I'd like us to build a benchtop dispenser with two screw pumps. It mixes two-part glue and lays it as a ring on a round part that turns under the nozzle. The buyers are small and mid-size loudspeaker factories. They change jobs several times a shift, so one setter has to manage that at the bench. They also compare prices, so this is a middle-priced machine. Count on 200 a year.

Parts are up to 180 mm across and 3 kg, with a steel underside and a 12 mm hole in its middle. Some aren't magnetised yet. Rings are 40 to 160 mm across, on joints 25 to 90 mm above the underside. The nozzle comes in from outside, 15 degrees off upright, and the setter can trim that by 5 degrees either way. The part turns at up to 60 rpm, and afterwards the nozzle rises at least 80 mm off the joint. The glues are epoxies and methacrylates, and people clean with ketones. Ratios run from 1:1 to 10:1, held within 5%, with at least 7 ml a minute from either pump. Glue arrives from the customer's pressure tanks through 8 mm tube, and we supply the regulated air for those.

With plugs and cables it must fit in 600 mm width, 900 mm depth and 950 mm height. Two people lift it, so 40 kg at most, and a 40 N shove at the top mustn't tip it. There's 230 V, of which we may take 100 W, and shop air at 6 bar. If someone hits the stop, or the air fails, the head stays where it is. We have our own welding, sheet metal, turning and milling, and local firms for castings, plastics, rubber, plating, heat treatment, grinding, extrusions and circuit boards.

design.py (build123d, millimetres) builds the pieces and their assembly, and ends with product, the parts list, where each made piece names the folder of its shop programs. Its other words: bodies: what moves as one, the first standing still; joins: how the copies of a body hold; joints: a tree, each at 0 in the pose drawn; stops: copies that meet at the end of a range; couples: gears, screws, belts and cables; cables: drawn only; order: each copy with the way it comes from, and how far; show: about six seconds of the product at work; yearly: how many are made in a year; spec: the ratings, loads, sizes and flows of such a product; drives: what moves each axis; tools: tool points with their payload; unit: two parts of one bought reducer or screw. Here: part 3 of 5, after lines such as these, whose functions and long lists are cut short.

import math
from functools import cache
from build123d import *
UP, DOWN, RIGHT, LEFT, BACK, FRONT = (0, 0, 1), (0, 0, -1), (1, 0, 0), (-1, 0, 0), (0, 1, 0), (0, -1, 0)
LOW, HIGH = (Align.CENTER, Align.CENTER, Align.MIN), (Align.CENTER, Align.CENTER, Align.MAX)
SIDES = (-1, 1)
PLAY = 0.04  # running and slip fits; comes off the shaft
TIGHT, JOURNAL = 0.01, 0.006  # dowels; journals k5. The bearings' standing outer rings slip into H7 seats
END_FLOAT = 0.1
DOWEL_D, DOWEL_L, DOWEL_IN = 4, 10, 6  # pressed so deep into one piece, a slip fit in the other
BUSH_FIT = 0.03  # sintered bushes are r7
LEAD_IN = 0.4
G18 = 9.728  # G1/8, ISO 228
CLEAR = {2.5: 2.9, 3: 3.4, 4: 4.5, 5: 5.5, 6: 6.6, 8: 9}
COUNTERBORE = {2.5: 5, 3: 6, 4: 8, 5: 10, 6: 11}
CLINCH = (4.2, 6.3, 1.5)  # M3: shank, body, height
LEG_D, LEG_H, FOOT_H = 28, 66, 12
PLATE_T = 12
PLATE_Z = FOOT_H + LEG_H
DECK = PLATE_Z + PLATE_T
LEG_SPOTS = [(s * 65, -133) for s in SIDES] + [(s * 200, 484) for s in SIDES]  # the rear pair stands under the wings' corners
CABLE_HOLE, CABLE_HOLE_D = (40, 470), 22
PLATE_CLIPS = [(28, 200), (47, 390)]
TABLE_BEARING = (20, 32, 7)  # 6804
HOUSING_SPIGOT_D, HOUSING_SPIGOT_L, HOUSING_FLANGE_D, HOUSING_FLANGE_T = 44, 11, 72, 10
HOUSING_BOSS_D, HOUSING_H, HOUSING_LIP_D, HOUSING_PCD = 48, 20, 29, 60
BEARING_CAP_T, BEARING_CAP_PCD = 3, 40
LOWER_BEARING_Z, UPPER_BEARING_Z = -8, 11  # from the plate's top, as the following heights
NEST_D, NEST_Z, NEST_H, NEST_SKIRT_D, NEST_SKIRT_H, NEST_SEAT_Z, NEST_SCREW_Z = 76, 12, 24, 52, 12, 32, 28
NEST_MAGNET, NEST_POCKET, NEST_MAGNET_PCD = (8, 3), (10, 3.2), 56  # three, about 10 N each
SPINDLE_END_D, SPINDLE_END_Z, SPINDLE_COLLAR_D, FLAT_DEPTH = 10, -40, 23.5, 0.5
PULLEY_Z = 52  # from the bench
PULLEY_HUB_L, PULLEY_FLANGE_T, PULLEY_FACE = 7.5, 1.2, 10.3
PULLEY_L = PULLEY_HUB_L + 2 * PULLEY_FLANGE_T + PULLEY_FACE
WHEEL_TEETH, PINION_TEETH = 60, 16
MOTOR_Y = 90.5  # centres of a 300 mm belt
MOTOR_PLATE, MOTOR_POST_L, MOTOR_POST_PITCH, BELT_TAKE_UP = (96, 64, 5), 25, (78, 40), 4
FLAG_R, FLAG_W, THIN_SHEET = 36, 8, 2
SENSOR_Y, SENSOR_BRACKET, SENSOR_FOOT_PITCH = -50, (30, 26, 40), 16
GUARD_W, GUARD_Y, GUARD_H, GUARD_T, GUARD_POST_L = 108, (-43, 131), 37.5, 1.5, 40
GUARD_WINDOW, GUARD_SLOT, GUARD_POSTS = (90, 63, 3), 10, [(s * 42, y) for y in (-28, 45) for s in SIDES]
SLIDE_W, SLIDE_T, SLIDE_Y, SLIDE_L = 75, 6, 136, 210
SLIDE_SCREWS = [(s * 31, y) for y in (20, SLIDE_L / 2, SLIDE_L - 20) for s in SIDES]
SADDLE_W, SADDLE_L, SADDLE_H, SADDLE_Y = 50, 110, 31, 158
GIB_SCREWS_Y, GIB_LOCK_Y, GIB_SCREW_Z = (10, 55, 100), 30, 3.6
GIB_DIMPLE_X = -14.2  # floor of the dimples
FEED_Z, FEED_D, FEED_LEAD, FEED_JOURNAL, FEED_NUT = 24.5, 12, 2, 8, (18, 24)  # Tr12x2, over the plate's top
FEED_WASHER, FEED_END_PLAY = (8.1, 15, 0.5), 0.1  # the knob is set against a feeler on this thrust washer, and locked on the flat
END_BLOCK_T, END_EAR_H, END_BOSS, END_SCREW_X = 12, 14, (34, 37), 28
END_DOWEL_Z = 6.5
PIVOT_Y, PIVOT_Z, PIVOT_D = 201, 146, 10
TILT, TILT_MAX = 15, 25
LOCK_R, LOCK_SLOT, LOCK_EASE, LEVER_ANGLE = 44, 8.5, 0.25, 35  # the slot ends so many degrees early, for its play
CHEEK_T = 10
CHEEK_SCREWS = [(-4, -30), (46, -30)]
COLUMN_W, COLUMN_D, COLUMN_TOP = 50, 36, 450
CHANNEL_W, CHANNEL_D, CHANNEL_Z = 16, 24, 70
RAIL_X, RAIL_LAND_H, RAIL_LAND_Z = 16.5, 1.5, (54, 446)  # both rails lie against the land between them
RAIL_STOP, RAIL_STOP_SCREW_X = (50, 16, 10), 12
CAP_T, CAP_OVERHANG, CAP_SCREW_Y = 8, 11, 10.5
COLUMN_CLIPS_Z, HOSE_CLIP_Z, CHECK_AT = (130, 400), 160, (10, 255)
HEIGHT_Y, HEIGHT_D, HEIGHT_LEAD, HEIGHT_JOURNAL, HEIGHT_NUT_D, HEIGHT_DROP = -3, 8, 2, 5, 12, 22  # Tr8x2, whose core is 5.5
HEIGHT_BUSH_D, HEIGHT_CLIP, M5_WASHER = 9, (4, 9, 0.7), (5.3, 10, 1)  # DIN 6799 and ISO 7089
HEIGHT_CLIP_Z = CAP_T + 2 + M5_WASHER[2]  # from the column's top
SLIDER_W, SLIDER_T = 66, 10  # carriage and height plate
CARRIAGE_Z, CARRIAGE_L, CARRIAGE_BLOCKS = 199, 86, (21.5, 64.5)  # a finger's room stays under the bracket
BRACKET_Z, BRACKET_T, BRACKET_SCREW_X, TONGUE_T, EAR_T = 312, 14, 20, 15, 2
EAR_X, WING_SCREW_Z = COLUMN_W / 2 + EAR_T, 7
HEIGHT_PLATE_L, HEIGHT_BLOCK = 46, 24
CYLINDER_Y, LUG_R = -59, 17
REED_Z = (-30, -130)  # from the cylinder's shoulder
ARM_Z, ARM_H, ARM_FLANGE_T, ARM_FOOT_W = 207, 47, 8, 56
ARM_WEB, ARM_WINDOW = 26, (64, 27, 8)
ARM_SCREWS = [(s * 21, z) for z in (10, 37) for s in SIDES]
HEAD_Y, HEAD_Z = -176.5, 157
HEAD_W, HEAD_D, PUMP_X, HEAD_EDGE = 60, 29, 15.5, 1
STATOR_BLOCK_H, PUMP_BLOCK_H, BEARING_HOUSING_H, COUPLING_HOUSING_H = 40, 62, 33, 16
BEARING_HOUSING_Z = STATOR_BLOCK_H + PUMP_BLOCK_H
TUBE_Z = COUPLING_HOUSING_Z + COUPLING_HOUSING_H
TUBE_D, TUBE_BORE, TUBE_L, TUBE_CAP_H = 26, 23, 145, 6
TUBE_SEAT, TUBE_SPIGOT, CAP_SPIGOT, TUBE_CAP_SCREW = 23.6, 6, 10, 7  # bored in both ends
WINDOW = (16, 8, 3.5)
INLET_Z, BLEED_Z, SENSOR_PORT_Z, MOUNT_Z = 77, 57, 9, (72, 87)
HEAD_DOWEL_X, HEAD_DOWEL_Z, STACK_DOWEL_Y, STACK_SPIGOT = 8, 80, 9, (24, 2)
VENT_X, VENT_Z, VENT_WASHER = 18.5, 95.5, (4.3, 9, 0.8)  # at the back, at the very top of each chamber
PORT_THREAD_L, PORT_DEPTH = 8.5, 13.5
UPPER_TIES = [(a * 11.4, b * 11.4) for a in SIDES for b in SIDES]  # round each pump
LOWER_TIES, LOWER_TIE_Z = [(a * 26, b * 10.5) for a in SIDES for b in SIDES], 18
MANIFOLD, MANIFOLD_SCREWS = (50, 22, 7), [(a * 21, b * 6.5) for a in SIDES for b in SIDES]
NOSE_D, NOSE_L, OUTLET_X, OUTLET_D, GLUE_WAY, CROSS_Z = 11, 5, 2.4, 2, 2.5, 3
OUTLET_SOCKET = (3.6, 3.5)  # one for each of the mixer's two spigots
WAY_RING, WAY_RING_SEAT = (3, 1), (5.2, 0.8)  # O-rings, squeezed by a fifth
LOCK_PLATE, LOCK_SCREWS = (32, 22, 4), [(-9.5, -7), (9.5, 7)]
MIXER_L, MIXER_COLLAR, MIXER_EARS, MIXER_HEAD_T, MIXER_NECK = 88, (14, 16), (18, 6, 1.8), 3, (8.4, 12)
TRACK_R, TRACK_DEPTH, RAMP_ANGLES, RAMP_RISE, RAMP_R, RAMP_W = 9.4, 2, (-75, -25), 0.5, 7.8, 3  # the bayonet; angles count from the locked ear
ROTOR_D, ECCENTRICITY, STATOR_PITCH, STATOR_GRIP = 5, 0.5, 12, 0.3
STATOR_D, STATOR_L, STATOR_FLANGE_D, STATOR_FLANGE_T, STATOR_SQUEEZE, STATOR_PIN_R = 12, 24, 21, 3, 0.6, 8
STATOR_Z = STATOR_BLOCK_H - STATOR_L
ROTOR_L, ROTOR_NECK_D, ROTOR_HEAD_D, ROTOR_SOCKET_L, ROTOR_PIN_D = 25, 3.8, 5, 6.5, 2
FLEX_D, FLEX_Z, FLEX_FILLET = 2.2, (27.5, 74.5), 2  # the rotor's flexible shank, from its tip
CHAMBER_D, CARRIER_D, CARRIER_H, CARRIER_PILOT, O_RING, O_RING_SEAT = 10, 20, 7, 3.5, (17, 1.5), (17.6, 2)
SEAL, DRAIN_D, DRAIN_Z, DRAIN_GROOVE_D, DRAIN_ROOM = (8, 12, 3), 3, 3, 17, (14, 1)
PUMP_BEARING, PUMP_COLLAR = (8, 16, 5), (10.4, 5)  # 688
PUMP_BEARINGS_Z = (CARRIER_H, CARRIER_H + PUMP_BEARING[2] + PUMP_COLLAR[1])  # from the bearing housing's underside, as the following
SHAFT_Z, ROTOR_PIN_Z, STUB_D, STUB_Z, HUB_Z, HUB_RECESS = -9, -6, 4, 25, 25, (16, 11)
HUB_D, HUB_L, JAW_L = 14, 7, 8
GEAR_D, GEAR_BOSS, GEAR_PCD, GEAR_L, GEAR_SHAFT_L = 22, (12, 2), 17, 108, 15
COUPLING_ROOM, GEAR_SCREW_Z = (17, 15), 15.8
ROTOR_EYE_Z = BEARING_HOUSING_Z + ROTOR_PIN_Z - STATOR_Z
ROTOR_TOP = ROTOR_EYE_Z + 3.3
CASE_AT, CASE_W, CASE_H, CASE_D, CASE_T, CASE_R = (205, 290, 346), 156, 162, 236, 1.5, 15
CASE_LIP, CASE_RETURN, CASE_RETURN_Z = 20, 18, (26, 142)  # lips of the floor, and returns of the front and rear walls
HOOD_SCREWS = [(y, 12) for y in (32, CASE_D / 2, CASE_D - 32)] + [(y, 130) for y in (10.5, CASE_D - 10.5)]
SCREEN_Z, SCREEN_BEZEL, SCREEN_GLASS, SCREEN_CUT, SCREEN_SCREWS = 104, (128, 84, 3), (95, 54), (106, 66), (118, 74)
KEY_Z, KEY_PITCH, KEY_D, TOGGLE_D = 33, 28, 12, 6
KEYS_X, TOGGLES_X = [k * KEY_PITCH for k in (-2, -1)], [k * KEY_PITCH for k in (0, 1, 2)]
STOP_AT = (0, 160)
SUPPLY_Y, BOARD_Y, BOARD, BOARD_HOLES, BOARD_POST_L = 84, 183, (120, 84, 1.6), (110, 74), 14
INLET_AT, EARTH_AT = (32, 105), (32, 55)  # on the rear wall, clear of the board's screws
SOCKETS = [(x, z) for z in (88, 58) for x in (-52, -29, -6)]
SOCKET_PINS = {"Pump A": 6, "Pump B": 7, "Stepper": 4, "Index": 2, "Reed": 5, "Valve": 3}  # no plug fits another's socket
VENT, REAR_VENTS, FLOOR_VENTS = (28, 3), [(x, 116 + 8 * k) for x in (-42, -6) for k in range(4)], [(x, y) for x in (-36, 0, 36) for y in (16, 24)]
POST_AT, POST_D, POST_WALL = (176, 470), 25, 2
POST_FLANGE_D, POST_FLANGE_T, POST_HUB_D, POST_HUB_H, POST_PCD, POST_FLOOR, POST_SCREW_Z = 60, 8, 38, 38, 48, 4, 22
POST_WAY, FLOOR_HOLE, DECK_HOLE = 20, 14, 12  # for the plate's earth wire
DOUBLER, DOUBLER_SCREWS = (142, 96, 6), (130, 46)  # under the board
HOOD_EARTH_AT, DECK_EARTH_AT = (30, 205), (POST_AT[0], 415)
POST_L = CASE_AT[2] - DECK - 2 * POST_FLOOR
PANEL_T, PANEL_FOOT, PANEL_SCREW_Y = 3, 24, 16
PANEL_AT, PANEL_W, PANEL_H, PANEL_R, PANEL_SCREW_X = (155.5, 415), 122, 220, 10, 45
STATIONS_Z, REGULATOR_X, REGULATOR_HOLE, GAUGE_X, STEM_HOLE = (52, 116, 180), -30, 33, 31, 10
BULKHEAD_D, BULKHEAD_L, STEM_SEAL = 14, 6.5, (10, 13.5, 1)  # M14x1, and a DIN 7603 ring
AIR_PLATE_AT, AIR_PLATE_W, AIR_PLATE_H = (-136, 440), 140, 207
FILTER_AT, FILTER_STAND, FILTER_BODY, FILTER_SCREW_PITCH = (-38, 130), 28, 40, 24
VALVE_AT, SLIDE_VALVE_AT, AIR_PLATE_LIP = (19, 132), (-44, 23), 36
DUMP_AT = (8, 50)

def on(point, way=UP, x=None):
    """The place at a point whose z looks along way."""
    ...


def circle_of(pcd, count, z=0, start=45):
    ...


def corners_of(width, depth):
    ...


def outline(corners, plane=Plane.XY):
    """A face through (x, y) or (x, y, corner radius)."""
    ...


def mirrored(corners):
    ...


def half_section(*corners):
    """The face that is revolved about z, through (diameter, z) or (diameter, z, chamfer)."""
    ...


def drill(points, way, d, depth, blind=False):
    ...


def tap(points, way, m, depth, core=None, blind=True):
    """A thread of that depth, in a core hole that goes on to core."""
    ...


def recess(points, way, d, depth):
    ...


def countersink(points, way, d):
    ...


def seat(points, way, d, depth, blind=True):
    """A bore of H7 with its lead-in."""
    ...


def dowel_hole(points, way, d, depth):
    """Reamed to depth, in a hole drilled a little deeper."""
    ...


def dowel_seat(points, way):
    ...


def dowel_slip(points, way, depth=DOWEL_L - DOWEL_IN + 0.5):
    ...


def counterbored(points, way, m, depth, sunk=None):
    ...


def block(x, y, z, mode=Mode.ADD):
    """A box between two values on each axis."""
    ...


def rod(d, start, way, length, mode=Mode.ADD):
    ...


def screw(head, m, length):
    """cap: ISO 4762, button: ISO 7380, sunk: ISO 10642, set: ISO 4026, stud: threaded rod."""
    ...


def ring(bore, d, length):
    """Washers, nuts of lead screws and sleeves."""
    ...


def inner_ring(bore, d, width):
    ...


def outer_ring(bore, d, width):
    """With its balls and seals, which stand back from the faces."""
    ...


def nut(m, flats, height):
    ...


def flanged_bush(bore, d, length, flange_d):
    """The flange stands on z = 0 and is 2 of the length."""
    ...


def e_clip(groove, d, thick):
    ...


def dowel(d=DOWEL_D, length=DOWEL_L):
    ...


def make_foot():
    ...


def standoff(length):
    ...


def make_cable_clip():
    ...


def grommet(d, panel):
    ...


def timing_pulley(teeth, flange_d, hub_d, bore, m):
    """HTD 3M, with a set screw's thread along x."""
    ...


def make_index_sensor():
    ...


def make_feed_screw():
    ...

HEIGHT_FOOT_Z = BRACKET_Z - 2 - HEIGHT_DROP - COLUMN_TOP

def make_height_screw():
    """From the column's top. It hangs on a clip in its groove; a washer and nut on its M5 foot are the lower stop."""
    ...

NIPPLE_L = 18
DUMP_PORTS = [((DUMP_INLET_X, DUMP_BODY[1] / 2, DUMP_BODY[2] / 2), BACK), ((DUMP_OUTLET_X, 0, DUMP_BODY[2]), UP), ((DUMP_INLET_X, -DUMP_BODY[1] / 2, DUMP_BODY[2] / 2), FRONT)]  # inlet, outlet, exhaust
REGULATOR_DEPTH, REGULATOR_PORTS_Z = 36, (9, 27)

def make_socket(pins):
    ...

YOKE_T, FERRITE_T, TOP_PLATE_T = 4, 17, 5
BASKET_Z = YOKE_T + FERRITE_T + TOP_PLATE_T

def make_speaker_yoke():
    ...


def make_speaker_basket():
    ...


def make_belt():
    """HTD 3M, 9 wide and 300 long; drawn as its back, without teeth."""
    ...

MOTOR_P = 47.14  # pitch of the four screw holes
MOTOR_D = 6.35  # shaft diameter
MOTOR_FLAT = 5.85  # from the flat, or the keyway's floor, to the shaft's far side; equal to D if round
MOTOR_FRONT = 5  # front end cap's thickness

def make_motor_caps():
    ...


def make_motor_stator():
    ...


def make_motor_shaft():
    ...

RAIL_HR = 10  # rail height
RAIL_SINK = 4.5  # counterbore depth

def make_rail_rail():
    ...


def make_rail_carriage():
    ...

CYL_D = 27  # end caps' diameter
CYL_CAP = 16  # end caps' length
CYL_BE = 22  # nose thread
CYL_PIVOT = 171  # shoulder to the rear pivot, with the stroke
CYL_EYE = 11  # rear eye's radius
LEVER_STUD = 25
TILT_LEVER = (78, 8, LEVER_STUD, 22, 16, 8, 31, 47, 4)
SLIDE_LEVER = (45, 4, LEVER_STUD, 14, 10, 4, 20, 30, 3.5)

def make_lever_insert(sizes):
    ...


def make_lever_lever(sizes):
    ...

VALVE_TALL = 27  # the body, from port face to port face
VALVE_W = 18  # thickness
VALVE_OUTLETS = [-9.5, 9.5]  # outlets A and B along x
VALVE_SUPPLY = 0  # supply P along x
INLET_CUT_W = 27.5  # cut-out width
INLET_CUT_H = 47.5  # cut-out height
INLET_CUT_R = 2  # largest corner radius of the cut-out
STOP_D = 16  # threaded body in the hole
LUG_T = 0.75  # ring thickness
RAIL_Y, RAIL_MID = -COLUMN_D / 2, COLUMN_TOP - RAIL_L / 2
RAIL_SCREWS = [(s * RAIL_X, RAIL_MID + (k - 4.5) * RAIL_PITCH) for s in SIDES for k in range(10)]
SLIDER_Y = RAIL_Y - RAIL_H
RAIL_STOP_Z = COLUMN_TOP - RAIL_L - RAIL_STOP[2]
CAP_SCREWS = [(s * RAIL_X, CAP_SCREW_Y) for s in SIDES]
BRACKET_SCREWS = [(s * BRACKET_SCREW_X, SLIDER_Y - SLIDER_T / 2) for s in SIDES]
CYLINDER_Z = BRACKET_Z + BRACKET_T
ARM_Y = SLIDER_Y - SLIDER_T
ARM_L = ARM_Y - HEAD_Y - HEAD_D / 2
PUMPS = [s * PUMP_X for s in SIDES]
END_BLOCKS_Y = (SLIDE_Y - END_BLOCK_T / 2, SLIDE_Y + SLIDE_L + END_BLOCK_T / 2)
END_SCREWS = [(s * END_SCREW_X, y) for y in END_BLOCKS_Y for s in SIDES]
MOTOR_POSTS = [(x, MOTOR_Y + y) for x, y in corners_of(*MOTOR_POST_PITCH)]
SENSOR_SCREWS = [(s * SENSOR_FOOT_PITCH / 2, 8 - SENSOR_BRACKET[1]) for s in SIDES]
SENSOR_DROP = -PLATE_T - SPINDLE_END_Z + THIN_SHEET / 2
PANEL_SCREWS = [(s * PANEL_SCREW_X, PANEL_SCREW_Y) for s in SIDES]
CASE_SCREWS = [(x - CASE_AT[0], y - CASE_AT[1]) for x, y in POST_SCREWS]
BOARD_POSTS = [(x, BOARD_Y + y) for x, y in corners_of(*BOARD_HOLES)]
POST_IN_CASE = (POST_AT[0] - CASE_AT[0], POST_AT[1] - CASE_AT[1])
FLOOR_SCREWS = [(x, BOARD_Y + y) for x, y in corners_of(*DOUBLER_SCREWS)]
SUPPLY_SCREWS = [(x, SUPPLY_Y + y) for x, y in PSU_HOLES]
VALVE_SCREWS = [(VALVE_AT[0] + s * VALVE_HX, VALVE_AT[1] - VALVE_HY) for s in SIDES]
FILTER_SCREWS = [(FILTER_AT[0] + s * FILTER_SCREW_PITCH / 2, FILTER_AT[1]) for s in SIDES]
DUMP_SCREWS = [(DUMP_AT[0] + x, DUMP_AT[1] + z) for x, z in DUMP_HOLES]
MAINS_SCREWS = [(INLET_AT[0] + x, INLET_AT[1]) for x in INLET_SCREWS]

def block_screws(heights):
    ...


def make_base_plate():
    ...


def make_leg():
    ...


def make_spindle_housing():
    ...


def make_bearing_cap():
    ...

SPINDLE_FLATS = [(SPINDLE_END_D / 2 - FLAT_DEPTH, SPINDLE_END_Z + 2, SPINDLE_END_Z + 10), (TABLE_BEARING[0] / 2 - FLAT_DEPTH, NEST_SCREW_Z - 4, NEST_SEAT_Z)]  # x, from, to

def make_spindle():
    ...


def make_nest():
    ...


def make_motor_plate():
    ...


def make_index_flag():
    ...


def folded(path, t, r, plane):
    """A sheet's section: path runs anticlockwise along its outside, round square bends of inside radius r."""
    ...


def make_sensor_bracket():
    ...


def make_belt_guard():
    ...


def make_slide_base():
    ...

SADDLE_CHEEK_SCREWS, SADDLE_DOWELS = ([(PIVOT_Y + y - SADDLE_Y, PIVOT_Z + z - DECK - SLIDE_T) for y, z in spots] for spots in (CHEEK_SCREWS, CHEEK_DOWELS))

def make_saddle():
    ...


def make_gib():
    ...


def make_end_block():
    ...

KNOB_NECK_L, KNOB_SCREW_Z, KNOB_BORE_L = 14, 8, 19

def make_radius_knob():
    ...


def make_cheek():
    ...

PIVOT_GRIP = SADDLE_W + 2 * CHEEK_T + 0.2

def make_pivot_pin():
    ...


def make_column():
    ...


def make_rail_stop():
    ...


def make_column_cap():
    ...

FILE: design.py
def make_cylinder_bracket():
    """The wing screw squeezes the thin ear and the T-slot's lips against its nut; the ear gives sideways, so the ball guides take none of that force."""
    front, back, tip, half = ARM_Y - 3, SLIDER_Y + 4, RAIL_Y + CHANNEL_D - 1, TONGUE_T / 2
    lug = [(-LUG_R, front, 3.5), (-LUG_R, CYLINDER_Y - LUG_R, 14), (LUG_R, CYLINDER_Y - LUG_R, 14), (LUG_R, front, 3.5)]
    ear = [(SLIDER_W / 2, front, 2), (SLIDER_W / 2, back, 2), (EAR_X, back, 3.5), (EAR_X, 8, 0.5), (EAR_X - EAR_T, 8, 0.5), (EAR_X - EAR_T, back, 3.5)]
    tongue = [(half, back, 3.5), (half, tip, 2), (-half, tip, 2), (-half, back, 3.5)]
    with BuildPart() as part:
        extrude(outline([(-SLIDER_W / 2, front, 2), *lug, *ear, *tongue, (-SLIDER_W / 2, back, 2)]), BRACKET_T, dir=UP)
        drill([(0, CYLINDER_Y, 0)], DOWN, CYL_BE + 0.2, BRACKET_T)  # M22x1.5 nose, ISO 6432
        seat([(0, HEIGHT_Y, 0)], DOWN, HEIGHT_NUT_D, BRACKET_T, blind=False)
        counterbored([(*p, 0) for p in BRACKET_SCREWS], DOWN, 5, BRACKET_T)
        drill([(EAR_X, 0, WING_SCREW_Z)], RIGHT, CLEAR[5], EAR_T)
    return part.part


def make_carriage():
    with BuildPart() as part:
        extrude(outline(mirrored([(SLIDER_W / 2, 0, 2), (SLIDER_W / 2, CARRIAGE_L, 2)]), Plane.XZ), SLIDER_T, dir=FRONT)
        counterbored([(x, -SLIDER_T, z) for x, z in block_screws(CARRIAGE_BLOCKS)], FRONT, 3, SLIDER_T)
        tap([(x, -SLIDER_T, z + ARM_Z - CARRIAGE_Z) for x, z in ARM_SCREWS], FRONT, 5, SLIDER_T, blind=False)
    return part.part


def make_head_arm():
    rise = HEAD_Z - ARM_Z
    with BuildPart() as part:
        block((-ARM_FOOT_W / 2, ARM_FOOT_W / 2), (-ARM_FLANGE_T, 0), (0, ARM_H))
        block((-ARM_WEB / 2, ARM_WEB / 2), (-ARM_L, 0), (0, ARM_H))
        with BuildSketch(Plane.YZ):
            with Locations((-ARM_L / 2 - 5, ARM_H / 2)):
                RectangleRounded(*ARM_WINDOW)
        extrude(amount=ARM_WEB, both=True, mode=Mode.SUBTRACT)
        drill([(x, 0, z) for x, z in ARM_SCREWS], BACK, CLEAR[5], ARM_FLANGE_T)
        tap([(0, CYLINDER_Y - ARM_Y, ARM_H)], UP, 8, 12.5)
        tap([(0, -ARM_L, z + rise) for z in MOUNT_Z], FRONT, 4, 12)
        dowel_seat([(s * HEAD_DOWEL_X, -ARM_L, HEAD_DOWEL_Z + rise) for s in SIDES], FRONT)
    return part.part


# ---- Head

def head_section(width):
    x, y, c = width / 2, HEAD_D / 2, HEAD_EDGE
    return outline(mirrored([(x - c, -y), (x, c - y), (x, y - c), (x - c, y)]))


def make_stator_block():
    top = STATOR_BLOCK_H
    with BuildPart() as part:
        extrude(head_section(HEAD_W), top, dir=UP)
        drill([(x, 0, top) for x in PUMPS], UP, 8.5, STATOR_L + 2, blind=True)
        recess([(x, 0, top) for x in PUMPS], UP, STATOR_D, STATOR_L)
        recess([(x, 0, top) for x in PUMPS], UP, STATOR_FLANGE_D + 3, STATOR_FLANGE_T)  # room for the squeezed rubber
        dowel_hole([(x, STATOR_PIN_R, top - STATOR_FLANGE_T) for x in PUMPS], UP, 2, 4.5)
        drill([(x, 0, 0) for x in PUMPS], DOWN, GLUE_WAY, STATOR_Z - 2)
        drill([(*p, top) for p in LOWER_TIES], UP, CLEAR[3], top)
        recess([(*p, 0) for p in LOWER_TIES], DOWN, COUNTERBORE[3], LOWER_TIE_Z)
        tap([(*p, 0) for p in MANIFOLD_SCREWS + LOCK_SCREWS], DOWN, 3, 6.5)
        tap([(x, -HEAD_D / 2, SENSOR_PORT_Z) for x in PUMPS], FRONT, 6, PORT_THREAD_L, PORT_DEPTH)  # for pressure sensors
        dowel_seat([(0, s * STACK_DOWEL_Y, top) for s in SIDES], UP)
    return part.part


def make_pump_block():
    top, front, down = PUMP_BLOCK_H, -HEAD_D / 2, STATOR_BLOCK_H
    with BuildPart() as part:
        extrude(head_section(HEAD_W), top, dir=UP)
        drill([(x, 0, top) for x in PUMPS], UP, CHAMBER_D, top)
        seat([(x, 0, top) for x in PUMPS], UP, CARRIER_D, CARRIER_PILOT)
        dowel_slip([(0, s * STACK_DOWEL_Y, 0) for s in SIDES], DOWN)
        tap([(x + a, b, top) for x in PUMPS for a, b in UPPER_TIES], UP, 3, 7.5)
        tap([(*p, 0) for p in LOWER_TIES], DOWN, 3, 9.5)
        tap([(x, front, INLET_Z - down) for x in PUMPS], FRONT, G18, 7.5, 13)
        tap([(x, front, BLEED_Z - down) for x in PUMPS], FRONT, 6, 8.5, 11.5)
        counterbored([(0, front, z - down) for z in MOUNT_Z], FRONT, 4, HEAD_D)
        dowel_slip([(s * HEAD_DOWEL_X, -front, HEAD_DOWEL_Z - down) for s in SIDES], BACK)
        tap([(s * VENT_X, -front, VENT_Z - down) for s in SIDES], BACK, 4, 8.5, 13.5)
    return part.part


def make_bearing_housing():
    square, spigot, top = BEARING_HOUSING_H, STACK_SPIGOT[0] - PLAY, BEARING_HOUSING_H + STACK_SPIGOT[1]
    with BuildPart() as part:
        extrude(head_section(HEAD_D), square, dir=UP)
        revolve(half_section((0, square), (spigot, square), (spigot, top, LEAD_IN), (0, top)), Axis.Z)
        drill([(0, 0, 0)], DOWN, 14, top)
        seat([(0, 0, 0)], DOWN, CARRIER_D, CARRIER_H + END_FLOAT)
        seat([(0, 0, CARRIER_H + END_FLOAT)], DOWN, PUMP_BEARING[1], PUMP_BEARINGS_Z[1] + PUMP_BEARING[2] - CARRIER_H)
        recess([(0, 0, top)], UP, *HUB_RECESS)
        drill([(*p, 0) for p in UPPER_TIES], DOWN, CLEAR[3], square)
        drill([(0, HEAD_D / 2, HUB_Z + HUB_L / 2)], BACK, 4, 8)  # reaches the hub's set screw
        drill([(0, HEAD_D / 2, DRAIN_Z)], BACK, DRAIN_D, 6)  # weep hole
    return part.part


def make_coupling_housing():
    square, top, (room, deep) = COUPLING_HOUSING_H, COUPLING_HOUSING_H + TUBE_SPIGOT, COUPLING_ROOM
    with BuildPart() as part:
        extrude(head_section(HEAD_D), square, dir=UP)
        revolve(half_section((0, square), (TUBE_SEAT - 2 * PLAY, square), (TUBE_SEAT - 2 * PLAY, top, LEAD_IN), (0, top)), Axis.Z)
        for plane in (Plane.XZ, Plane.YZ):
            with BuildSketch(plane):
                with Locations((0, square / 2)):
                    RectangleRounded(*WINDOW)
            extrude(amount=HEAD_D, both=True, mode=Mode.SUBTRACT)
        counterbored(circle_of(GEAR_PCD, 4), DOWN, 2.5, top, GEAR_SCREW_Z)
        recess([(0, 0, 0)], DOWN, room, deep)
        seat([(0, 0, 0)], DOWN, STACK_SPIGOT[0], STACK_SPIGOT[1] + 0.2)
        seat([(0, 0, deep)], DOWN, GEAR_BOSS[0], top - deep, blind=False)
        countersink([(0, 0, top)], UP, GEAR_BOSS[0] + 2 * LEAD_IN)
        drill([(*p, 0) for p in UPPER_TIES], DOWN, CLEAR[3], square)
        tap([(0, TUBE_SEAT / 2, square + TUBE_SPIGOT / 2)], BACK, 2.5, 6, blind=False)
    return part.part


def make_motor_tube():
    low, high = TUBE_SPIGOT + 1, TUBE_L - CAP_SPIGOT - 1
    with BuildPart() as part:
        revolve(half_section((TUBE_SEAT, 0, 0.3), (TUBE_D, 0), (TUBE_D, TUBE_L), (TUBE_SEAT, TUBE_L, 0.3), (TUBE_SEAT, high), (TUBE_BORE, high - 0.5), (TUBE_BORE, low + 0.5), (TUBE_SEAT, low)), Axis.Z)
        drill([(0, TUBE_D / 2, z) for z in (TUBE_SPIGOT / 2, TUBE_L - TUBE_CAP_SCREW)], BACK, CLEAR[2.5], 2)
    return part.part


def make_tube_cap():
    spigot = TUBE_SEAT - 2 * PLAY
    with BuildPart() as part:
        revolve(half_section((0, -CAP_SPIGOT), (spigot, -CAP_SPIGOT, 0.5), (spigot, 0), (TUBE_D, 0), (TUBE_D, TUBE_CAP_H), (0, TUBE_CAP_H)), Axis.Z)
        fillet(part.edges().group_by(Axis.Z)[-1], 4)
        recess([(0, 0, -CAP_SPIGOT)], DOWN, 14, 7)
        tap([(0, 0, TUBE_CAP_H)], UP, 12, TUBE_CAP_H + CAP_SPIGOT - 7, blind=False)  # M12x1 for the GX12 socket
        tap([(0, TUBE_SEAT / 2, -TUBE_CAP_SCREW)], BACK, 2.5, 5, blind=False)
    return part.part


def make_drive_shaft():
    (bore, _, width), (lower, upper) = PUMP_BEARING, PUMP_BEARINGS_Z
    land, journal, stub, top = bore - PLAY / 2, bore + JOURNAL, STUB_D - PLAY / 2, HUB_Z + HUB_L
    with BuildPart() as part:
        revolve(half_section((0, SHAFT_Z), (land, SHAFT_Z, 0.6), (land, lower), (journal, lower), (journal, lower + width), (PUMP_COLLAR[0], lower + width), (PUMP_COLLAR[0], upper), (journal, upper), (journal, upper + width),
                             (bore - 1, upper + width + 0.5), (bore - 1, STUB_Z), (stub, STUB_Z), (stub, top, 0.3), (0, top)), Axis.Z)
        block((-2, 2), (STUB_D / 2 - FLAT_DEPTH, 3), (STUB_Z + 1, top), Mode.SUBTRACT)
        dowel_hole([(0, 0, SHAFT_Z)], DOWN, ROTOR_HEAD_D, ROTOR_SOCKET_L)
        dowel_hole([(0, bore / 2, ROTOR_PIN_Z)], BACK, ROTOR_PIN_D, bore + 0.5)
    return part.part


def make_rotor():
    """A circle that winds once round the axis in half the stator's pitch, in one piece with the flexible shank on which it orbits and the head that is pinned in the drive shaft."""
    head, middle = ROTOR_HEAD_D - PLAY / 2, sum(FLEX_Z) / 2
    section = Face(Pos(ECCENTRICITY, 0) * Wire.make_circle(ROTOR_D / 2))
    with BuildPart() as part:
        revolve(half_section((0, ROTOR_L), (ROTOR_NECK_D, ROTOR_L), (ROTOR_NECK_D, middle), (head, middle), (head, ROTOR_TOP, 0.3), (0, ROTOR_TOP)), Axis.Z)
        with BuildSketch(Plane.XZ):
            with Locations((FLEX_D / 2 + FLEX_FILLET, middle)):
                SlotCenterToCenter(FLEX_Z[1] - FLEX_Z[0], 2 * FLEX_FILLET, rotation=90)
        revolve(axis=Axis.Z, mode=Mode.SUBTRACT)
        drill([(0, ROTOR_HEAD_D / 2, ROTOR_EYE_Z)], BACK, ROTOR_PIN_D + 0.1, ROTOR_HEAD_D)
        add(Solid.extrude_linear_with_rotation(section, (0, 0, 0), (0, 0, ROTOR_L), 720 * ROTOR_L / STATOR_PITCH))
    return part.part


def stator_core(low, high):
    """The slot that winds through the stator, two starts."""
    with BuildSketch(Plane.XY.offset(low)) as slot:
        SlotCenterToCenter(4 * ECCENTRICITY, ROTOR_D - STATOR_GRIP, rotation=360 * low / STATOR_PITCH)
    return Solid.extrude_linear_with_rotation(slot.sketch.face(), (0, 0, low), (0, 0, high - low), 360 * (high - low) / STATOR_PITCH)


def make_stator():
    under, top, core = STATOR_L - STATOR_FLANGE_T, STATOR_L + STATOR_SQUEEZE, stator_core(-1, STATOR_L + 1)
    with BuildPart() as part:  # its flange is the seal between the two blocks
        revolve(half_section((0, 0), (STATOR_D, 0), (STATOR_D, under), (STATOR_FLANGE_D, under), (STATOR_FLANGE_D, top), (0, top)), Axis.Z)
        add(core, mode=Mode.SUBTRACT)
        rod(2, (0, STATOR_PIN_R, under), UP, 1.7, Mode.SUBTRACT)  # blind, so that no glue passes the dowel
    return part.part


def make_seal_carrier():
    """Holds the shaft seal and the lower bearing, and centres the bearing housing on the pump block. What passes the seal drains through it to the weep hole, under the bearings."""
    d, low, (bore, gland, width), (step, wide), (room, floor) = CARRIER_D - PLAY, -CARRIER_PILOT, SEAL, O_RING_SEAT, DRAIN_ROOM
    groove, back = (DRAIN_Z - DRAIN_D / 2, DRAIN_Z + DRAIN_D / 2), low + width + 0.2
    with BuildPart() as part:
        revolve(half_section((gland, low, 0.3), (step, low, 0.3), (step, low + wide), (d, low + wide, 0.2), (d, groove[0]), (DRAIN_GROOVE_D, groove[0]), (DRAIN_GROOVE_D, groove[1]), (d, groove[1]), (d, CARRIER_H, LEAD_IN),
                             (room, CARRIER_H), (room, floor), (bore + 0.3, floor), (bore + 0.3, back), (gland, back)), Axis.Z)
        for s in SIDES:
            drill([(0, s * DRAIN_GROOVE_D / 2, DRAIN_Z)], (0, s, 0), DRAIN_D - 0.5, 2)
    return part.part


def make_manifold():
    (width, depth, top), nose = MANIFOLD, NOSE_D - PLAY
    with BuildPart() as part:
        with BuildSketch():
            RectangleRounded(width, depth, 4)
        extrude(amount=top)
        revolve(half_section((0, -NOSE_L), (nose, -NOSE_L, LEAD_IN), (nose, 0), (0, 0)), Axis.Z)
        drill([(x, 0, top) for x in PUMPS], UP, GLUE_WAY, top - CROSS_Z, blind=True)
        recess([(x, 0, top) for x in PUMPS], UP, *WAY_RING_SEAT)
        for s in SIDES:  # A and B stay apart; the plugs come out for cleaning
            tap([(s * width / 2, 0, CROSS_Z)], (s, 0, 0), 3, 7, width / 2 - OUTLET_X)
        drill([(s * OUTLET_X, 0, -NOSE_L) for s in SIDES], DOWN, OUTLET_D, NOSE_L + CROSS_Z, blind=True)
        dowel_hole([(s * OUTLET_X, 0, -NOSE_L) for s in SIDES], DOWN, *OUTLET_SOCKET)
        drill([(*p, 0) for p in MANIFOLD_SCREWS + LOCK_SCREWS], DOWN, CLEAR[3], top)
    return part.part


def make_lock_plate():
    """The collar's ears pass the notches, climb the ramps, and stop against the tracks' end walls after a quarter turn."""
    (width, depth, top), (span, wide, _), (start, end), corner = LOCK_PLATE, MIXER_EARS, RAMP_ANGLES, 1.6
    foot = top - TRACK_DEPTH - RAMP_RISE
    section = outline([(RAMP_R + a * RAMP_W / 2, z) for a, z in ((-1, foot), (1, foot), (1, top), (-1, top))], Plane.XZ)
    ramp = Solid.sweep(section, Wire([Edge.make_helix(360 * RAMP_RISE / (end - start), RAMP_RISE, RAMP_R, (0, 0, foot))]), is_frenet=True)
    with BuildPart() as part:
        with BuildSketch():
            RectangleRounded(width, depth, 5)
            Circle(MIXER_COLLAR[0] / 2 + 0.2, mode=Mode.SUBTRACT)
            RectangleRounded(wide + 1, 2 * TRACK_R + 0.2, corner, mode=Mode.SUBTRACT)
        extrude(amount=top)
        with BuildSketch(Plane.XY.offset(top)):
            with Locations(*[(s * span / 2, -s * span / 2) for s in SIDES]):
                Rectangle(span - 1, span - 1)
            Circle(TRACK_R, mode=Mode.INTERSECT)
            RectangleRounded(span + 2 * corner, wide, corner)
        extrude(amount=-TRACK_DEPTH, mode=Mode.SUBTRACT)
        add([Rot(0, 0, start + turn) * ramp for turn in (0, 180)], mode=Mode.SUBTRACT)
        drill([(*p, top) for p in LOCK_SCREWS], UP, CLEAR[3], top)
    return part.part

# ---- Controller and air panels

def make_chassis():
    t, inner = CASE_T, CASE_W / 2 - CASE_T
    wall, top, start = inner - 0.2, CASE_H - CASE_T - 0.2, CASE_RETURN + 4
    low, high = CASE_RETURN_Z
    with BuildPart() as part:
        extrude(folded([(0, top), (0, 0), (CASE_D, 0), (CASE_D, top)], t, t, Plane.YZ.offset(-wall)), 2 * wall, dir=RIGHT)
        fillet(part.edges().filter_by(Axis.Y).group_by(Axis.Z)[-1], CASE_R - t)
        for s in SIDES:
            block(sorted((s * (inner - 2 * t - 1), s * inner)), (start - 2, CASE_D - start + 2), (0, t), Mode.SUBTRACT)  # bend reliefs
            block(sorted((s * (inner - 2 * t - 1), s * inner)), (0, CASE_D), (low - 2, high + 2), Mode.SUBTRACT)  # those of the returns notch the front's edges
        extrude(folded([(-inner, CASE_LIP), (-inner, 0), (inner, 0), (inner, CASE_LIP)], t, t, Plane.XZ.offset(-start)), CASE_D - 2 * start, dir=BACK)
        for s, y in ((1, 0), (-1, CASE_D)):  # the hood is screwed to these returns
            extrude(folded([(-s * inner, y + s * CASE_RETURN), (-s * inner, y), (s * inner, y), (s * inner, y + s * CASE_RETURN)], t, t, Plane.XY.offset(low)), high - low, dir=UP)
        with BuildSketch(Plane.XZ):
            with Locations((0, SCREEN_Z)):
                RectangleRounded(*SCREEN_CUT, 0.8)
        extrude(amount=-t, mode=Mode.SUBTRACT)
        with BuildSketch(Plane.XZ.offset(-CASE_D)):
            with Locations(INLET_AT):
                RectangleRounded(INLET_CUT_W, INLET_CUT_H, INLET_CUT_R)  # IEC 60320 C14
            with Locations(*REAR_VENTS):
                SlotOverall(*VENT)
        extrude(amount=t, mode=Mode.SUBTRACT)
        with BuildSketch():
            with Locations(*FLOOR_VENTS):
                SlotOverall(*VENT)
        extrude(amount=t, mode=Mode.SUBTRACT)
        drill([(x, 0, SCREEN_Z + z) for x, z in corners_of(*SCREEN_SCREWS)], FRONT, CLINCH[0], t)
        drill([(x, 0, KEY_Z) for x in KEYS_X], FRONT, KEY_D + 0.2, t)
        drill([(x, 0, KEY_Z) for x in TOGGLES_X], FRONT, TOGGLE_D + 0.3, t)
        drill([(x, CASE_D, z) for x, z in SOCKETS], BACK, 12.2, t)  # GX12
        drill([(x, CASE_D, z) for x, z in MAINS_SCREWS], BACK, CLINCH[0], t)
        drill([(EARTH_AT[0], CASE_D, EARTH_AT[1])], BACK, 4, t)  # for a self-clinching stud M4
        drill([(*p, 0) for p in BOARD_POSTS], DOWN, CLINCH[0], t)
        drill([(*p, 0) for p in CASE_SCREWS], DOWN, CLEAR[5], t)
        drill([(*p, 0) for p in FLOOR_SCREWS], DOWN, CLEAR[4], t)
        drill([(*POST_IN_CASE, 0)], DOWN, FLOOR_HOLE, t)
        drill([(*p, 0) for p in SUPPLY_SCREWS], DOWN, CLEAR[3], t)
        for s in SIDES:
            drill([(s * inner, y, z) for y, z in HOOD_SCREWS], (s, 0, 0), CLINCH[0], t)
    return part.part


def make_hood():
    x = CASE_W / 2
    with BuildPart() as part:
        extrude(folded([(x, 0), (x, CASE_H), (-x, CASE_H), (-x, 0)], CASE_T, CASE_R - CASE_T, Plane.XZ), CASE_D, dir=BACK)
        drill([(*STOP_AT, CASE_H)], UP, STOP_D + 0.2, CASE_T)
        drill([(*HOOD_EARTH_AT, CASE_H)], UP, 4, CASE_T)  # for a self-clinching stud M4
        for s in SIDES:
            drill([(s * x, y, z) for y, z in HOOD_SCREWS], (s, 0, 0), 4, CASE_T)
    return part.part


def make_floor_plate():
    width, depth, top = DOUBLER
    with BuildPart() as part:  # leads the post's moment to the case's walls
        with BuildSketch():
            with Locations((0, BOARD_Y)):
                RectangleRounded(width, depth, 5)
        extrude(amount=top)
        drill([(*p, top) for p in BOARD_POSTS], UP, 8, top)
        drill([(*POST_IN_CASE, top)], UP, FLOOR_HOLE + 12, top)
        tap([(*p, top) for p in CASE_SCREWS], UP, 5, top, blind=False)
        tap([(*p, top) for p in FLOOR_SCREWS], UP, 4, top, blind=False)
    return part.part


def make_control_board():
    with BuildPart() as part:
        Box(*BOARD, align=LOW)
        drill([(*p, BOARD[2]) for p in corners_of(*BOARD_HOLES)], UP, 3.2, BOARD[2])
    return part.part


def make_post():
    with BuildPart() as part:
        revolve(half_section((POST_D - 2 * POST_WALL, 0), (POST_D, 0), (POST_D, POST_L), (POST_D - 2 * POST_WALL, POST_L)), Axis.Z)
    return part.part


def make_post_flange():
    bore = POST_D + 0.2
    with BuildPart() as part:
        revolve(half_section((POST_WAY, 0), (POST_FLANGE_D, 0), (POST_FLANGE_D, POST_FLANGE_T, 0.8), (POST_HUB_D, POST_FLANGE_T), (POST_HUB_D, POST_HUB_H, 0.8), (bore, POST_HUB_H, 0.8), (bore, POST_FLOOR), (POST_WAY, POST_FLOOR)), Axis.Z)
        drill(circle_of(POST_PCD, 4, 0), DOWN, CLEAR[5], POST_FLANGE_T)
        tap([(POST_HUB_D / 2, 0, POST_SCREW_Z)], RIGHT, 6, 8, blind=False)
    return part.part


def make_regulator_panel():
    with BuildPart() as part:  # three stations for the tanks' regulators
        extrude(folded([(0, PANEL_H), (0, 0), (PANEL_FOOT, 0)], PANEL_T, PANEL_T, Plane.YZ.offset(-PANEL_W / 2)), PANEL_W, dir=RIGHT)
        fillet(part.edges().filter_by(Axis.Y).group_by(Axis.Z)[-1], PANEL_R)
        drill([(REGULATOR_X, 0, z) for z in STATIONS_Z], FRONT, REGULATOR_HOLE, PANEL_T)
        drill([(GAUGE_X, 0, z) for z in STATIONS_Z[:-1]], FRONT, STEM_HOLE, PANEL_T)
        drill([(GAUGE_X, 0, STATIONS_Z[-1])], FRONT, BULKHEAD_D + 0.4, PANEL_T)
        drill([(*p, 0) for p in PANEL_SCREWS], DOWN, CLEAR[5], PANEL_T)
    return part.part


def make_air_plate():
    with BuildPart() as part:
        extrude(folded([(AIR_PLATE_LIP, AIR_PLATE_H), (0, AIR_PLATE_H), (0, 0), (PANEL_FOOT, 0)], PANEL_T, PANEL_T, Plane.YZ.offset(-AIR_PLATE_W / 2)), AIR_PLATE_W, dir=RIGHT)
        drill([(x, 0, z) for x, z in FILTER_SCREWS], FRONT, CLEAR[4], PANEL_T)
        tap([(x, 0, z) for x, z in VALVE_SCREWS + DUMP_SCREWS], FRONT, 3, PANEL_T, blind=False)
        drill([(*SLIDE_VALVE_AT, AIR_PLATE_H)], UP, BULKHEAD_D + 0.4, PANEL_T)
        drill([(*p, 0) for p in PANEL_SCREWS], DOWN, CLEAR[5], PANEL_T)
    return part.part


# ---- Frames of the assembly

WORLD, ON_DECK = Location(), Pos(0, 0, DECK)
SADDLE = Pos(0, SADDLE_Y, DECK + SLIDE_T)
COLUMN = Pos(0, PIVOT_Y, PIVOT_Z) * Rot(-TILT, 0, 0)
HEAD = COLUMN * Pos(0, HEAD_Y, HEAD_Z)
PUMP_AXES = [HEAD * Pos(x, 0, 0) for x in PUMPS]
SHAFTS = [pump * Pos(0, 0, BEARING_HOUSING_Z) for pump in PUMP_AXES]
GEARS = [pump * Pos(0, 0, TUBE_Z + TUBE_SPIGOT) for pump in PUMP_AXES]
TUBE_TOPS = [pump * Pos(0, 0, TUBE_Z + TUBE_L + TUBE_CAP_H) for pump in PUMP_AXES]
INLETS = [pump * on((0, -HEAD_D / 2 - NIPPLE_L, INLET_Z), FRONT, UP) for pump in PUMP_AXES]
ROTOR_LEAN = math.degrees(math.asin(ECCENTRICITY / (ROTOR_EYE_Z - STATOR_L / 2)))  # the bent shank is drawn straight
ROTORS = [shaft * Pos(0, 0, ROTOR_PIN_Z) * Rot(0, -ROTOR_LEAN, 0) * Pos(0, 0, -ROTOR_EYE_Z) for shaft in SHAFTS]
MANIFOLD_Z = -MANIFOLD[2]
CYLINDER = COLUMN * on((0, CYLINDER_Y, CYLINDER_Z), DOWN, FRONT)
THROTTLES = [CYLINDER * on((0, CYL_D / 2, -CYL_CAP / 2), BACK, DOWN), CYLINDER * on((0, CYL_D / 2, CYL_EYE - CYL_PIVOT + CYL_CAP / 2), BACK, LEFT)]
REEDS = [CYLINDER * Pos(0, 0, z) for z in REED_Z]
FEED = on((0, SLIDE_Y, DECK + FEED_Z), BACK)
FEED_THRUST = FEED * Pos(0, 0, SLIDE_L + END_BLOCK_T)
RADIUS_KNOB = FEED_THRUST * Pos(0, 0, FEED_WASHER[2] + FEED_END_PLAY - PLAY)
HEIGHT_SCREW = COLUMN * Pos(0, HEIGHT_Y, COLUMN_TOP)
HEIGHT_KNOB = HEIGHT_SCREW * Pos(0, 0, HEIGHT_CLIP_Z + 1)
HEIGHT_LOCK = COLUMN * on((EAR_X, 0, BRACKET_Z + WING_SCREW_Z), RIGHT, UP)
SLIDE_LOCK = SADDLE * on((GIB_DIMPLE_X - LEVER_STUD, GIB_LOCK_Y, GIB_SCREW_Z), LEFT, UP)
LOCK = COLUMN * on((SADDLE_W / 2 + CHEEK_T, 0, LOCK_R), RIGHT, UP)
MOTOR = Pos(0, MOTOR_Y, PLATE_Z - MOTOR_POST_L - MOTOR_PLATE[2])
SENSOR = Pos(0, SENSOR_Y, PLATE_Z)
GUARD = Pos(0, 0, PLATE_Z - GUARD_POST_L - GUARD_T)
SPEAKER = Pos(0, 0, DECK + NEST_Z + NEST_H)
CASE = Pos(*CASE_AT)
CASE_SOCKETS = [CASE * on((x, CASE_D, z), BACK, LEFT) for x, z in SOCKETS]
CONNECTORS = {name: [socket, *TUBE_TOPS[k:k + 1]] for k, (name, socket) in enumerate(zip(SOCKET_PINS, CASE_SOCKETS))}  # the pumps' leads have a plug at each end
MAINS = CASE * on((INLET_AT[0], CASE_D, INLET_AT[1]), BACK, LEFT)
EARTHS = [CASE * on((EARTH_AT[0], CASE_D - CASE_T, EARTH_AT[1]), FRONT), CASE * on((*HOOD_EARTH_AT, CASE_H - CASE_T), DOWN, FRONT), on((*DECK_EARTH_AT, PLATE_Z), DOWN, BACK)]  # chassis, hood, plate
LUGS = [*[earth * Pos(0, 0, 0.5) for earth in EARTHS], *[EARTHS[0] * Pos(0, 0, 0.5 + 3.2 + k * LUG_T) * Rot(0, 0, turn) for k, turn in enumerate((135, -140, -60), 1)]]
STOP = CASE * Pos(*STOP_AT, CASE_H)
SUPPLY = CASE * Pos(0, SUPPLY_Y, CASE_T)
CONTROL_BOARD = CASE * Pos(0, BOARD_Y, BOARD_POST_L)
POST_FLANGES = [Pos(*POST_AT, DECK) * Rot(0, 0, 45), Pos(*POST_AT, CASE_AT[2]) * Rot(0, 0, -45) * Rot(180, 0, 0)]
PANEL, AIR_PLATE = Pos(*PANEL_AT, DECK), Pos(*AIR_PLATE_AT, DECK)
REGULATOR = PANEL * on((REGULATOR_X, PANEL_T, STATIONS_Z[-1]), FRONT)
FILTER = AIR_PLATE * Pos(FILTER_AT[0], -FILTER_STAND, FILTER_AT[1])
VALVE = AIR_PLATE * on((VALVE_AT[0], -VALVE_W, VALVE_AT[1]), BACK)
DUMP_VALVE = AIR_PLATE * on((DUMP_AT[0], 0, DUMP_AT[1]), FRONT)
CHECK_VALVE = COLUMN * on((CHECK_AT[0], COLUMN_D / 2, CHECK_AT[1]), BACK, LEFT)
BULKHEADS = [AIR_PLATE * Pos(*SLIDE_VALVE_AT, AIR_PLATE_H), PANEL * on((GAUGE_X, 0, STATIONS_Z[-1]), FRONT)]
STEM_SEALS = [bulkhead * Pos(0, 0, BULKHEAD_L - PANEL_T) for bulkhead in BULKHEADS]
SLIDE_VALVE = STEM_SEALS[0] * Pos(0, 0, STEM_SEAL[2])
GAUGES = [FILTER * on((0, -FILTER_BODY / 2, 0), FRONT), STEM_SEALS[1] * Pos(0, 0, STEM_SEAL[2])]
STEM_ELBOWS = [BULKHEADS[0] * on((0, 0, -PANEL_T), DOWN, BACK), PANEL * on((GAUGE_X, PANEL_T, STATIONS_Z[-1]), BACK, DOWN) * Rot(0, 0, -35)]
AIR_ELBOWS = [FILTER * on((-FILTER_BODY / 2, 0, 0), LEFT, DOWN), REGULATOR * on((20, 0, -REGULATOR_DEPTH / 2), RIGHT, FRONT), FILTER * on((FILTER_BODY / 2, 0, 0), RIGHT, DOWN) * Rot(0, 0, 20)]
AIR_TEE = DUMP_VALVE * on(*DUMP_PORTS[1], BACK)
AIR_FITTINGS = [VALVE * on((VALVE_SUPPLY, -VALVE_TALL / 2, VALVE_W / 2), FRONT), *[VALVE * on((x, VALVE_TALL / 2, VALVE_W / 2), BACK) for x in VALVE_OUTLETS], *[REGULATOR * on((0, -20, -z), FRONT) for z in REGULATOR_PORTS_Z],
                DUMP_VALVE * on(*DUMP_PORTS[0])]
CLIPS = [*[on((*p, PLATE_Z), DOWN) for p in PLATE_CLIPS], *[COLUMN * on((0, COLUMN_D / 2, z), BACK, LEFT) for z in COLUMN_CLIPS_Z], COLUMN * on((0, COLUMN_D / 2, HOSE_CLIP_Z), BACK)]


def set_screw(frame, tip, way, m, length):
    """A set screw whose tip lies at that point."""
    return frame * on(tip, way) * Pos(0, 0, length) * screw("set", m, length)


def copies(part, frames):
    return [frame * part for frame in frames]


def spread(frame, points, way):
    return [frame * on(p, way) for p in points]


def dowels(frame, points, way):
    """Pressed into the seats at those points."""
    return [place * Pos(0, 0, -DOWEL_IN) * dowel() for place in spread(frame, points, way)]


def sockets(name):
    return copies(make_socket(SOCKET_PINS[name]), CONNECTORS[name])


if __name__ == "__main__":
    half_d, tube_top = HEAD_D / 2, TUBE_Z + TUBE_L
    table_bearings = [ON_DECK * Pos(0, 0, z) for z in (LOWER_BEARING_Z, UPPER_BEARING_Z)]
    pump_bearings = [shaft * Pos(0, 0, z) for shaft in SHAFTS for z in PUMP_BEARINGS_Z]
    hubs = [shaft * place for shaft in SHAFTS for place in (Pos(0, 0, HUB_Z), Pos(0, 0, HUB_Z + 2 * HUB_L + JAW_L) * Rot(0, 180, 0))]
    rail_block = make_rail_carriage()
    lever = LOCK * Pos(0, 0, 1.6) * Rot(0, 0, LEVER_ANGLE + TILT)
    assembly = Compound(children=[
        ON_DECK * make_base_plate(),  # Base plate-1
        *copies(make_leg(), [Pos(*p, FOOT_H) for p in LEG_SPOTS]),  # Leg
        *copies(screw("stud", 6, 16), [Pos(*p, PLATE_Z + 6) for p in LEG_SPOTS]),  # Leg stud
        *copies(make_foot(), [Pos(*p, FOOT_H) for p in LEG_SPOTS]),  # Foot
        *copies(screw("cap", 5, 12), [on((*p, FOOT_H - 3.4), DOWN) for p in LEG_SPOTS]),  # Foot screw
        Pos(*CABLE_HOLE, DECK) * grommet(CABLE_HOLE_D, PLATE_T),  # Grommet-1
        *copies(make_cable_clip(), CLIPS),  # Cable clip
        *copies(screw("button", 4, 8), [clip * Pos(0, 0, 2) for clip in CLIPS]),  # Clip screw
        # Turntable
        ON_DECK * make_spindle_housing(),  # Spindle housing-1
        *copies(screw("cap", 5, 12), spread(ON_DECK, circle_of(HOUSING_PCD, 4, HOUSING_FLANGE_T - 5.5), UP)),  # Housing screw
        ON_DECK * Pos(0, 0, HOUSING_H) * make_bearing_cap(),  # Bearing cap-1
        *copies(screw("sunk", 3, 10), spread(ON_DECK, circle_of(BEARING_CAP_PCD, 4, HOUSING_H + BEARING_CAP_T, 0), UP)),  # Bearing cap screw
        *copies(inner_ring(*TABLE_BEARING), table_bearings),  # Table bearing inner
        *copies(outer_ring(*TABLE_BEARING), table_bearings),  # Table bearing outer
        ON_DECK * make_spindle(),  # Spindle-1
        ON_DECK * Pos(0, 0, NEST_Z) * make_nest(),  # Nest-1
        set_screw(ON_DECK, (SPINDLE_FLATS[1][0], 0, NEST_SCREW_Z), RIGHT, 5, 12),  # Nest screw-1
        *copies(ring(0, *NEST_MAGNET), spread(SPEAKER, circle_of(NEST_MAGNET_PCD, 3, -NEST_POCKET[1], 60), UP)),  # Nest magnet
        Pos(0, 0, PULLEY_Z) * timing_pulley(WHEEL_TEETH, 61, 33, SPINDLE_END_D, 5),  # Table pulley-1
        set_screw(WORLD, (SPINDLE_FLATS[0][0], 0, PULLEY_Z + PULLEY_HUB_L / 2), RIGHT, 5, 12),  # Pulley screw-1
        ON_DECK * Pos(0, 0, SPINDLE_END_Z - THIN_SHEET) * make_index_flag(),  # Index flag-1
        ON_DECK * on((0, 0, SPINDLE_END_Z - THIN_SHEET), DOWN) * screw("button", 4, 8),  # Flag screw-1
        *copies(standoff(MOTOR_POST_L), [Pos(*p, PLATE_Z) for p in MOTOR_POSTS]),  # Motor post
        MOTOR * make_motor_plate(),  # Motor plate-1
        *copies(screw("cap", 5, 12), [on((*p, MOTOR.position.Z), DOWN) for p in MOTOR_POSTS]),  # Motor plate screw
        MOTOR * Rot(0, 0, 180) * make_motor_caps(),  # Stepper caps-1
        MOTOR * make_motor_stator(),  # Stepper stator-1
        MOTOR * make_motor_shaft(),  # Stepper shaft-1
        *copies(screw("cap", 5, 10), spread(MOTOR, [(*p, -MOTOR_FRONT) for p in corners_of(MOTOR_P, MOTOR_P)], DOWN)),  # Stepper screw
        Pos(0, MOTOR_Y, PULLEY_Z) * Rot(0, 0, 90) * timing_pulley(PINION_TEETH, 18, 13, MOTOR_D, 3),  # Motor pulley-1
        set_screw(Pos(0, MOTOR_Y, PULLEY_Z), (0, MOTOR_FLAT - MOTOR_D / 2, PULLEY_HUB_L / 2), BACK, 3, 4),  # Pinion screw-1
        Pos(0, 0, PULLEY_Z + PULLEY_L - PULLEY_FLANGE_T - PULLEY_FACE / 2) * make_belt(),  # Belt-1
        SENSOR * make_sensor_bracket(),  # Sensor bracket-1
        *copies(screw("button", 4, 8), spread(SENSOR, [(*p, -THIN_SHEET) for p in SENSOR_SCREWS], DOWN)),  # Sensor screw
        on((0, -FLAG_R - 1, PLATE_Z - SENSOR_DROP), BACK) * make_index_sensor(),  # Index sensor-1
        *copies(nut(8, 13, 4), [SENSOR * on((0, 0, -SENSOR_DROP), BACK), SENSOR * on((0, -THIN_SHEET, -SENSOR_DROP), FRONT)]),  # Sensor nut
        *copies(standoff(GUARD_POST_L), [Pos(*p, PLATE_Z) for p in GUARD_POSTS]),  # Guard post
        GUARD * make_belt_guard(),  # Belt guard-1
        *copies(screw("button", 5, 8), spread(GUARD, [(*p, 0) for p in GUARD_POSTS], DOWN)),  # Guard screw
        SPEAKER * make_speaker_yoke(),  # Speaker yoke-1
        SPEAKER * Pos(0, 0, YOKE_T) * ring(40, 90, FERRITE_T),  # Speaker magnet-1
        SPEAKER * Pos(0, 0, YOKE_T + FERRITE_T) * ring(27, 86, TOP_PLATE_T),  # Speaker top plate-1
        SPEAKER * Pos(0, 0, BASKET_Z) * make_speaker_basket(),  # Speaker basket-1
        # Radius slide and tilt
        Pos(0, SLIDE_Y, DECK) * make_slide_base(),  # Slide base-1
        *copies(screw("sunk", 5, 16), [Pos(x, SLIDE_Y + y, DECK + SLIDE_T - PLAY) for x, y in SLIDE_SCREWS]),  # Slide screw
        *dowels(ON_DECK, [(0, SLIDE_Y, END_DOWEL_Z)], FRONT) + dowels(ON_DECK, [(0, SLIDE_Y + SLIDE_L, END_DOWEL_Z)], BACK),  # End dowel
        *copies(make_end_block(), [Pos(0, END_BLOCKS_Y[0], DECK), Pos(0, END_BLOCKS_Y[1], DECK) * Rot(0, 0, 180)]),  # End block
        *copies(screw("cap", 5, 25), [Pos(*p, DECK + END_EAR_H) for p in END_SCREWS]),  # End block screw
        *copies(flanged_bush(FEED_JOURNAL, 12 + BUSH_FIT, END_BLOCK_T, 16), [FEED, FEED * on((0, 0, SLIDE_L), DOWN)]),  # Feed bush
        FEED * make_feed_screw(),  # Feed screw-1
        SADDLE * on((0, SADDLE_L - 3, FEED_Z - SLIDE_T), FRONT) * ring(FEED_D + 0.1, FEED_NUT[0] - PLAY, FEED_NUT[1]),  # Feed nut-1
        FEED_THRUST * ring(*FEED_WASHER),  # Feed washer-1
        RADIUS_KNOB * make_radius_knob(),  # Radius knob-1
        *[set_screw(frame, (d / 2 - FLAT_DEPTH, 0, KNOB_SCREW_Z), RIGHT, 4, 6) for frame, d in ((RADIUS_KNOB, FEED_JOURNAL), (HEIGHT_KNOB, HEIGHT_JOURNAL))],  # Knob screw
        SADDLE * make_saddle(),  # Saddle-1
        SADDLE * make_gib(),  # Gib-1
        *[set_screw(SADDLE, (GIB_DIMPLE_X, y, GIB_SCREW_Z), LEFT, 4, 12) for y in GIB_SCREWS_Y],  # Gib screw
        SLIDE_LOCK * make_lever_insert(SLIDE_LEVER),  # Slide lock-1
        SLIDE_LOCK * make_lever_lever(SLIDE_LEVER),  # Slide lock handle-1
        *[pin for s in SIDES for pin in dowels(SADDLE, [(s * SADDLE_W / 2, y, z) for y, z in SADDLE_DOWELS], (s, 0, 0))],  # Cheek dowel
        *copies(make_cheek(), [on((x, PIVOT_Y, PIVOT_Z), RIGHT) for x in (-SADDLE_W / 2 - CHEEK_T, SADDLE_W / 2)]),  # Cheek
        *copies(screw("button", 6, 20), [on((s * (SADDLE_W / 2 + CHEEK_T), PIVOT_Y + y, PIVOT_Z + z), (s, 0, 0)) for s in SIDES for y, z in CHEEK_SCREWS]),  # Cheek screw
        on((SADDLE_W / 2 + CHEEK_T, PIVOT_Y, PIVOT_Z), LEFT) * make_pivot_pin(),  # Pivot pin-1
        on((SADDLE_W / 2 + CHEEK_T - PIVOT_GRIP, PIVOT_Y, PIVOT_Z), LEFT, DOWN) * e_clip(8, 16, 1),  # Pivot clip-1
        LOCK * ring(8.4, 16, 1.6),  # Lever washer-1
        lever * make_lever_insert(TILT_LEVER),  # Lever stud-1
        lever * make_lever_lever(TILT_LEVER),  # Lever handle-1
        # Column, height slide and lift
        COLUMN * make_column(),  # Column-1
        *copies(make_rail_rail(), [COLUMN * on((s * RAIL_X, RAIL_Y, RAIL_MID), FRONT, UP) for s in SIDES]),  # Rail
        *copies(screw("cap", 3, 12), spread(COLUMN, [(x, RAIL_Y - RAIL_HR + RAIL_SINK, z) for x, z in RAIL_SCREWS], FRONT)),  # Rail screw
        COLUMN * Pos(0, RAIL_Y, RAIL_STOP_Z) * make_rail_stop(),  # Rail stop-1
        *copies(screw("cap", 4, 20), spread(COLUMN, [(s * RAIL_STOP_SCREW_X, RAIL_Y - RAIL_STOP[1] + 4.5, RAIL_STOP_Z + RAIL_STOP[2] / 2) for s in SIDES], FRONT)),  # Rail stop screw
        *copies(rail_block, [COLUMN * on((s * RAIL_X, RAIL_Y, z), FRONT, UP) for z in (*[CARRIAGE_Z + z for z in CARRIAGE_BLOCKS], CYLINDER_Z + HEIGHT_BLOCK) for s in SIDES]),  # Rail block
        *copies(screw("cap", 3, 10), spread(COLUMN, [(x, ARM_Y + 3.5, z) for x, z in block_screws([*[CARRIAGE_Z + z for z in CARRIAGE_BLOCKS], CYLINDER_Z + HEIGHT_BLOCK])], FRONT)),  # Block screw
        COLUMN * Pos(0, 0, COLUMN_TOP) * make_column_cap(),  # Column cap-1
        *copies(screw("cap", 5, 16), spread(COLUMN, [(*p, COLUMN_TOP + CAP_T - 5.5) for p in CAP_SCREWS], UP)),  # Column cap screw
        HEIGHT_SCREW * Pos(0, 0, CAP_T) * flanged_bush(HEIGHT_JOURNAL, HEIGHT_BUSH_D + BUSH_FIT, CAP_T + 2, 13),  # Height bush-1
        HEIGHT_SCREW * make_height_screw(),  # Height screw-1
        *copies(ring(*M5_WASHER), [HEIGHT_SCREW * Pos(0, 0, z - M5_WASHER[2]) for z in (HEIGHT_FOOT_Z, HEIGHT_CLIP_Z)]),  # Height washer
        HEIGHT_SCREW * on((0, 0, HEIGHT_FOOT_Z - M5_WASHER[2]), DOWN) * nut(5, 8, 4.7),  # Height stop nut-1
        HEIGHT_SCREW * Pos(0, 0, HEIGHT_CLIP_Z) * e_clip(*HEIGHT_CLIP),  # Height clip-1
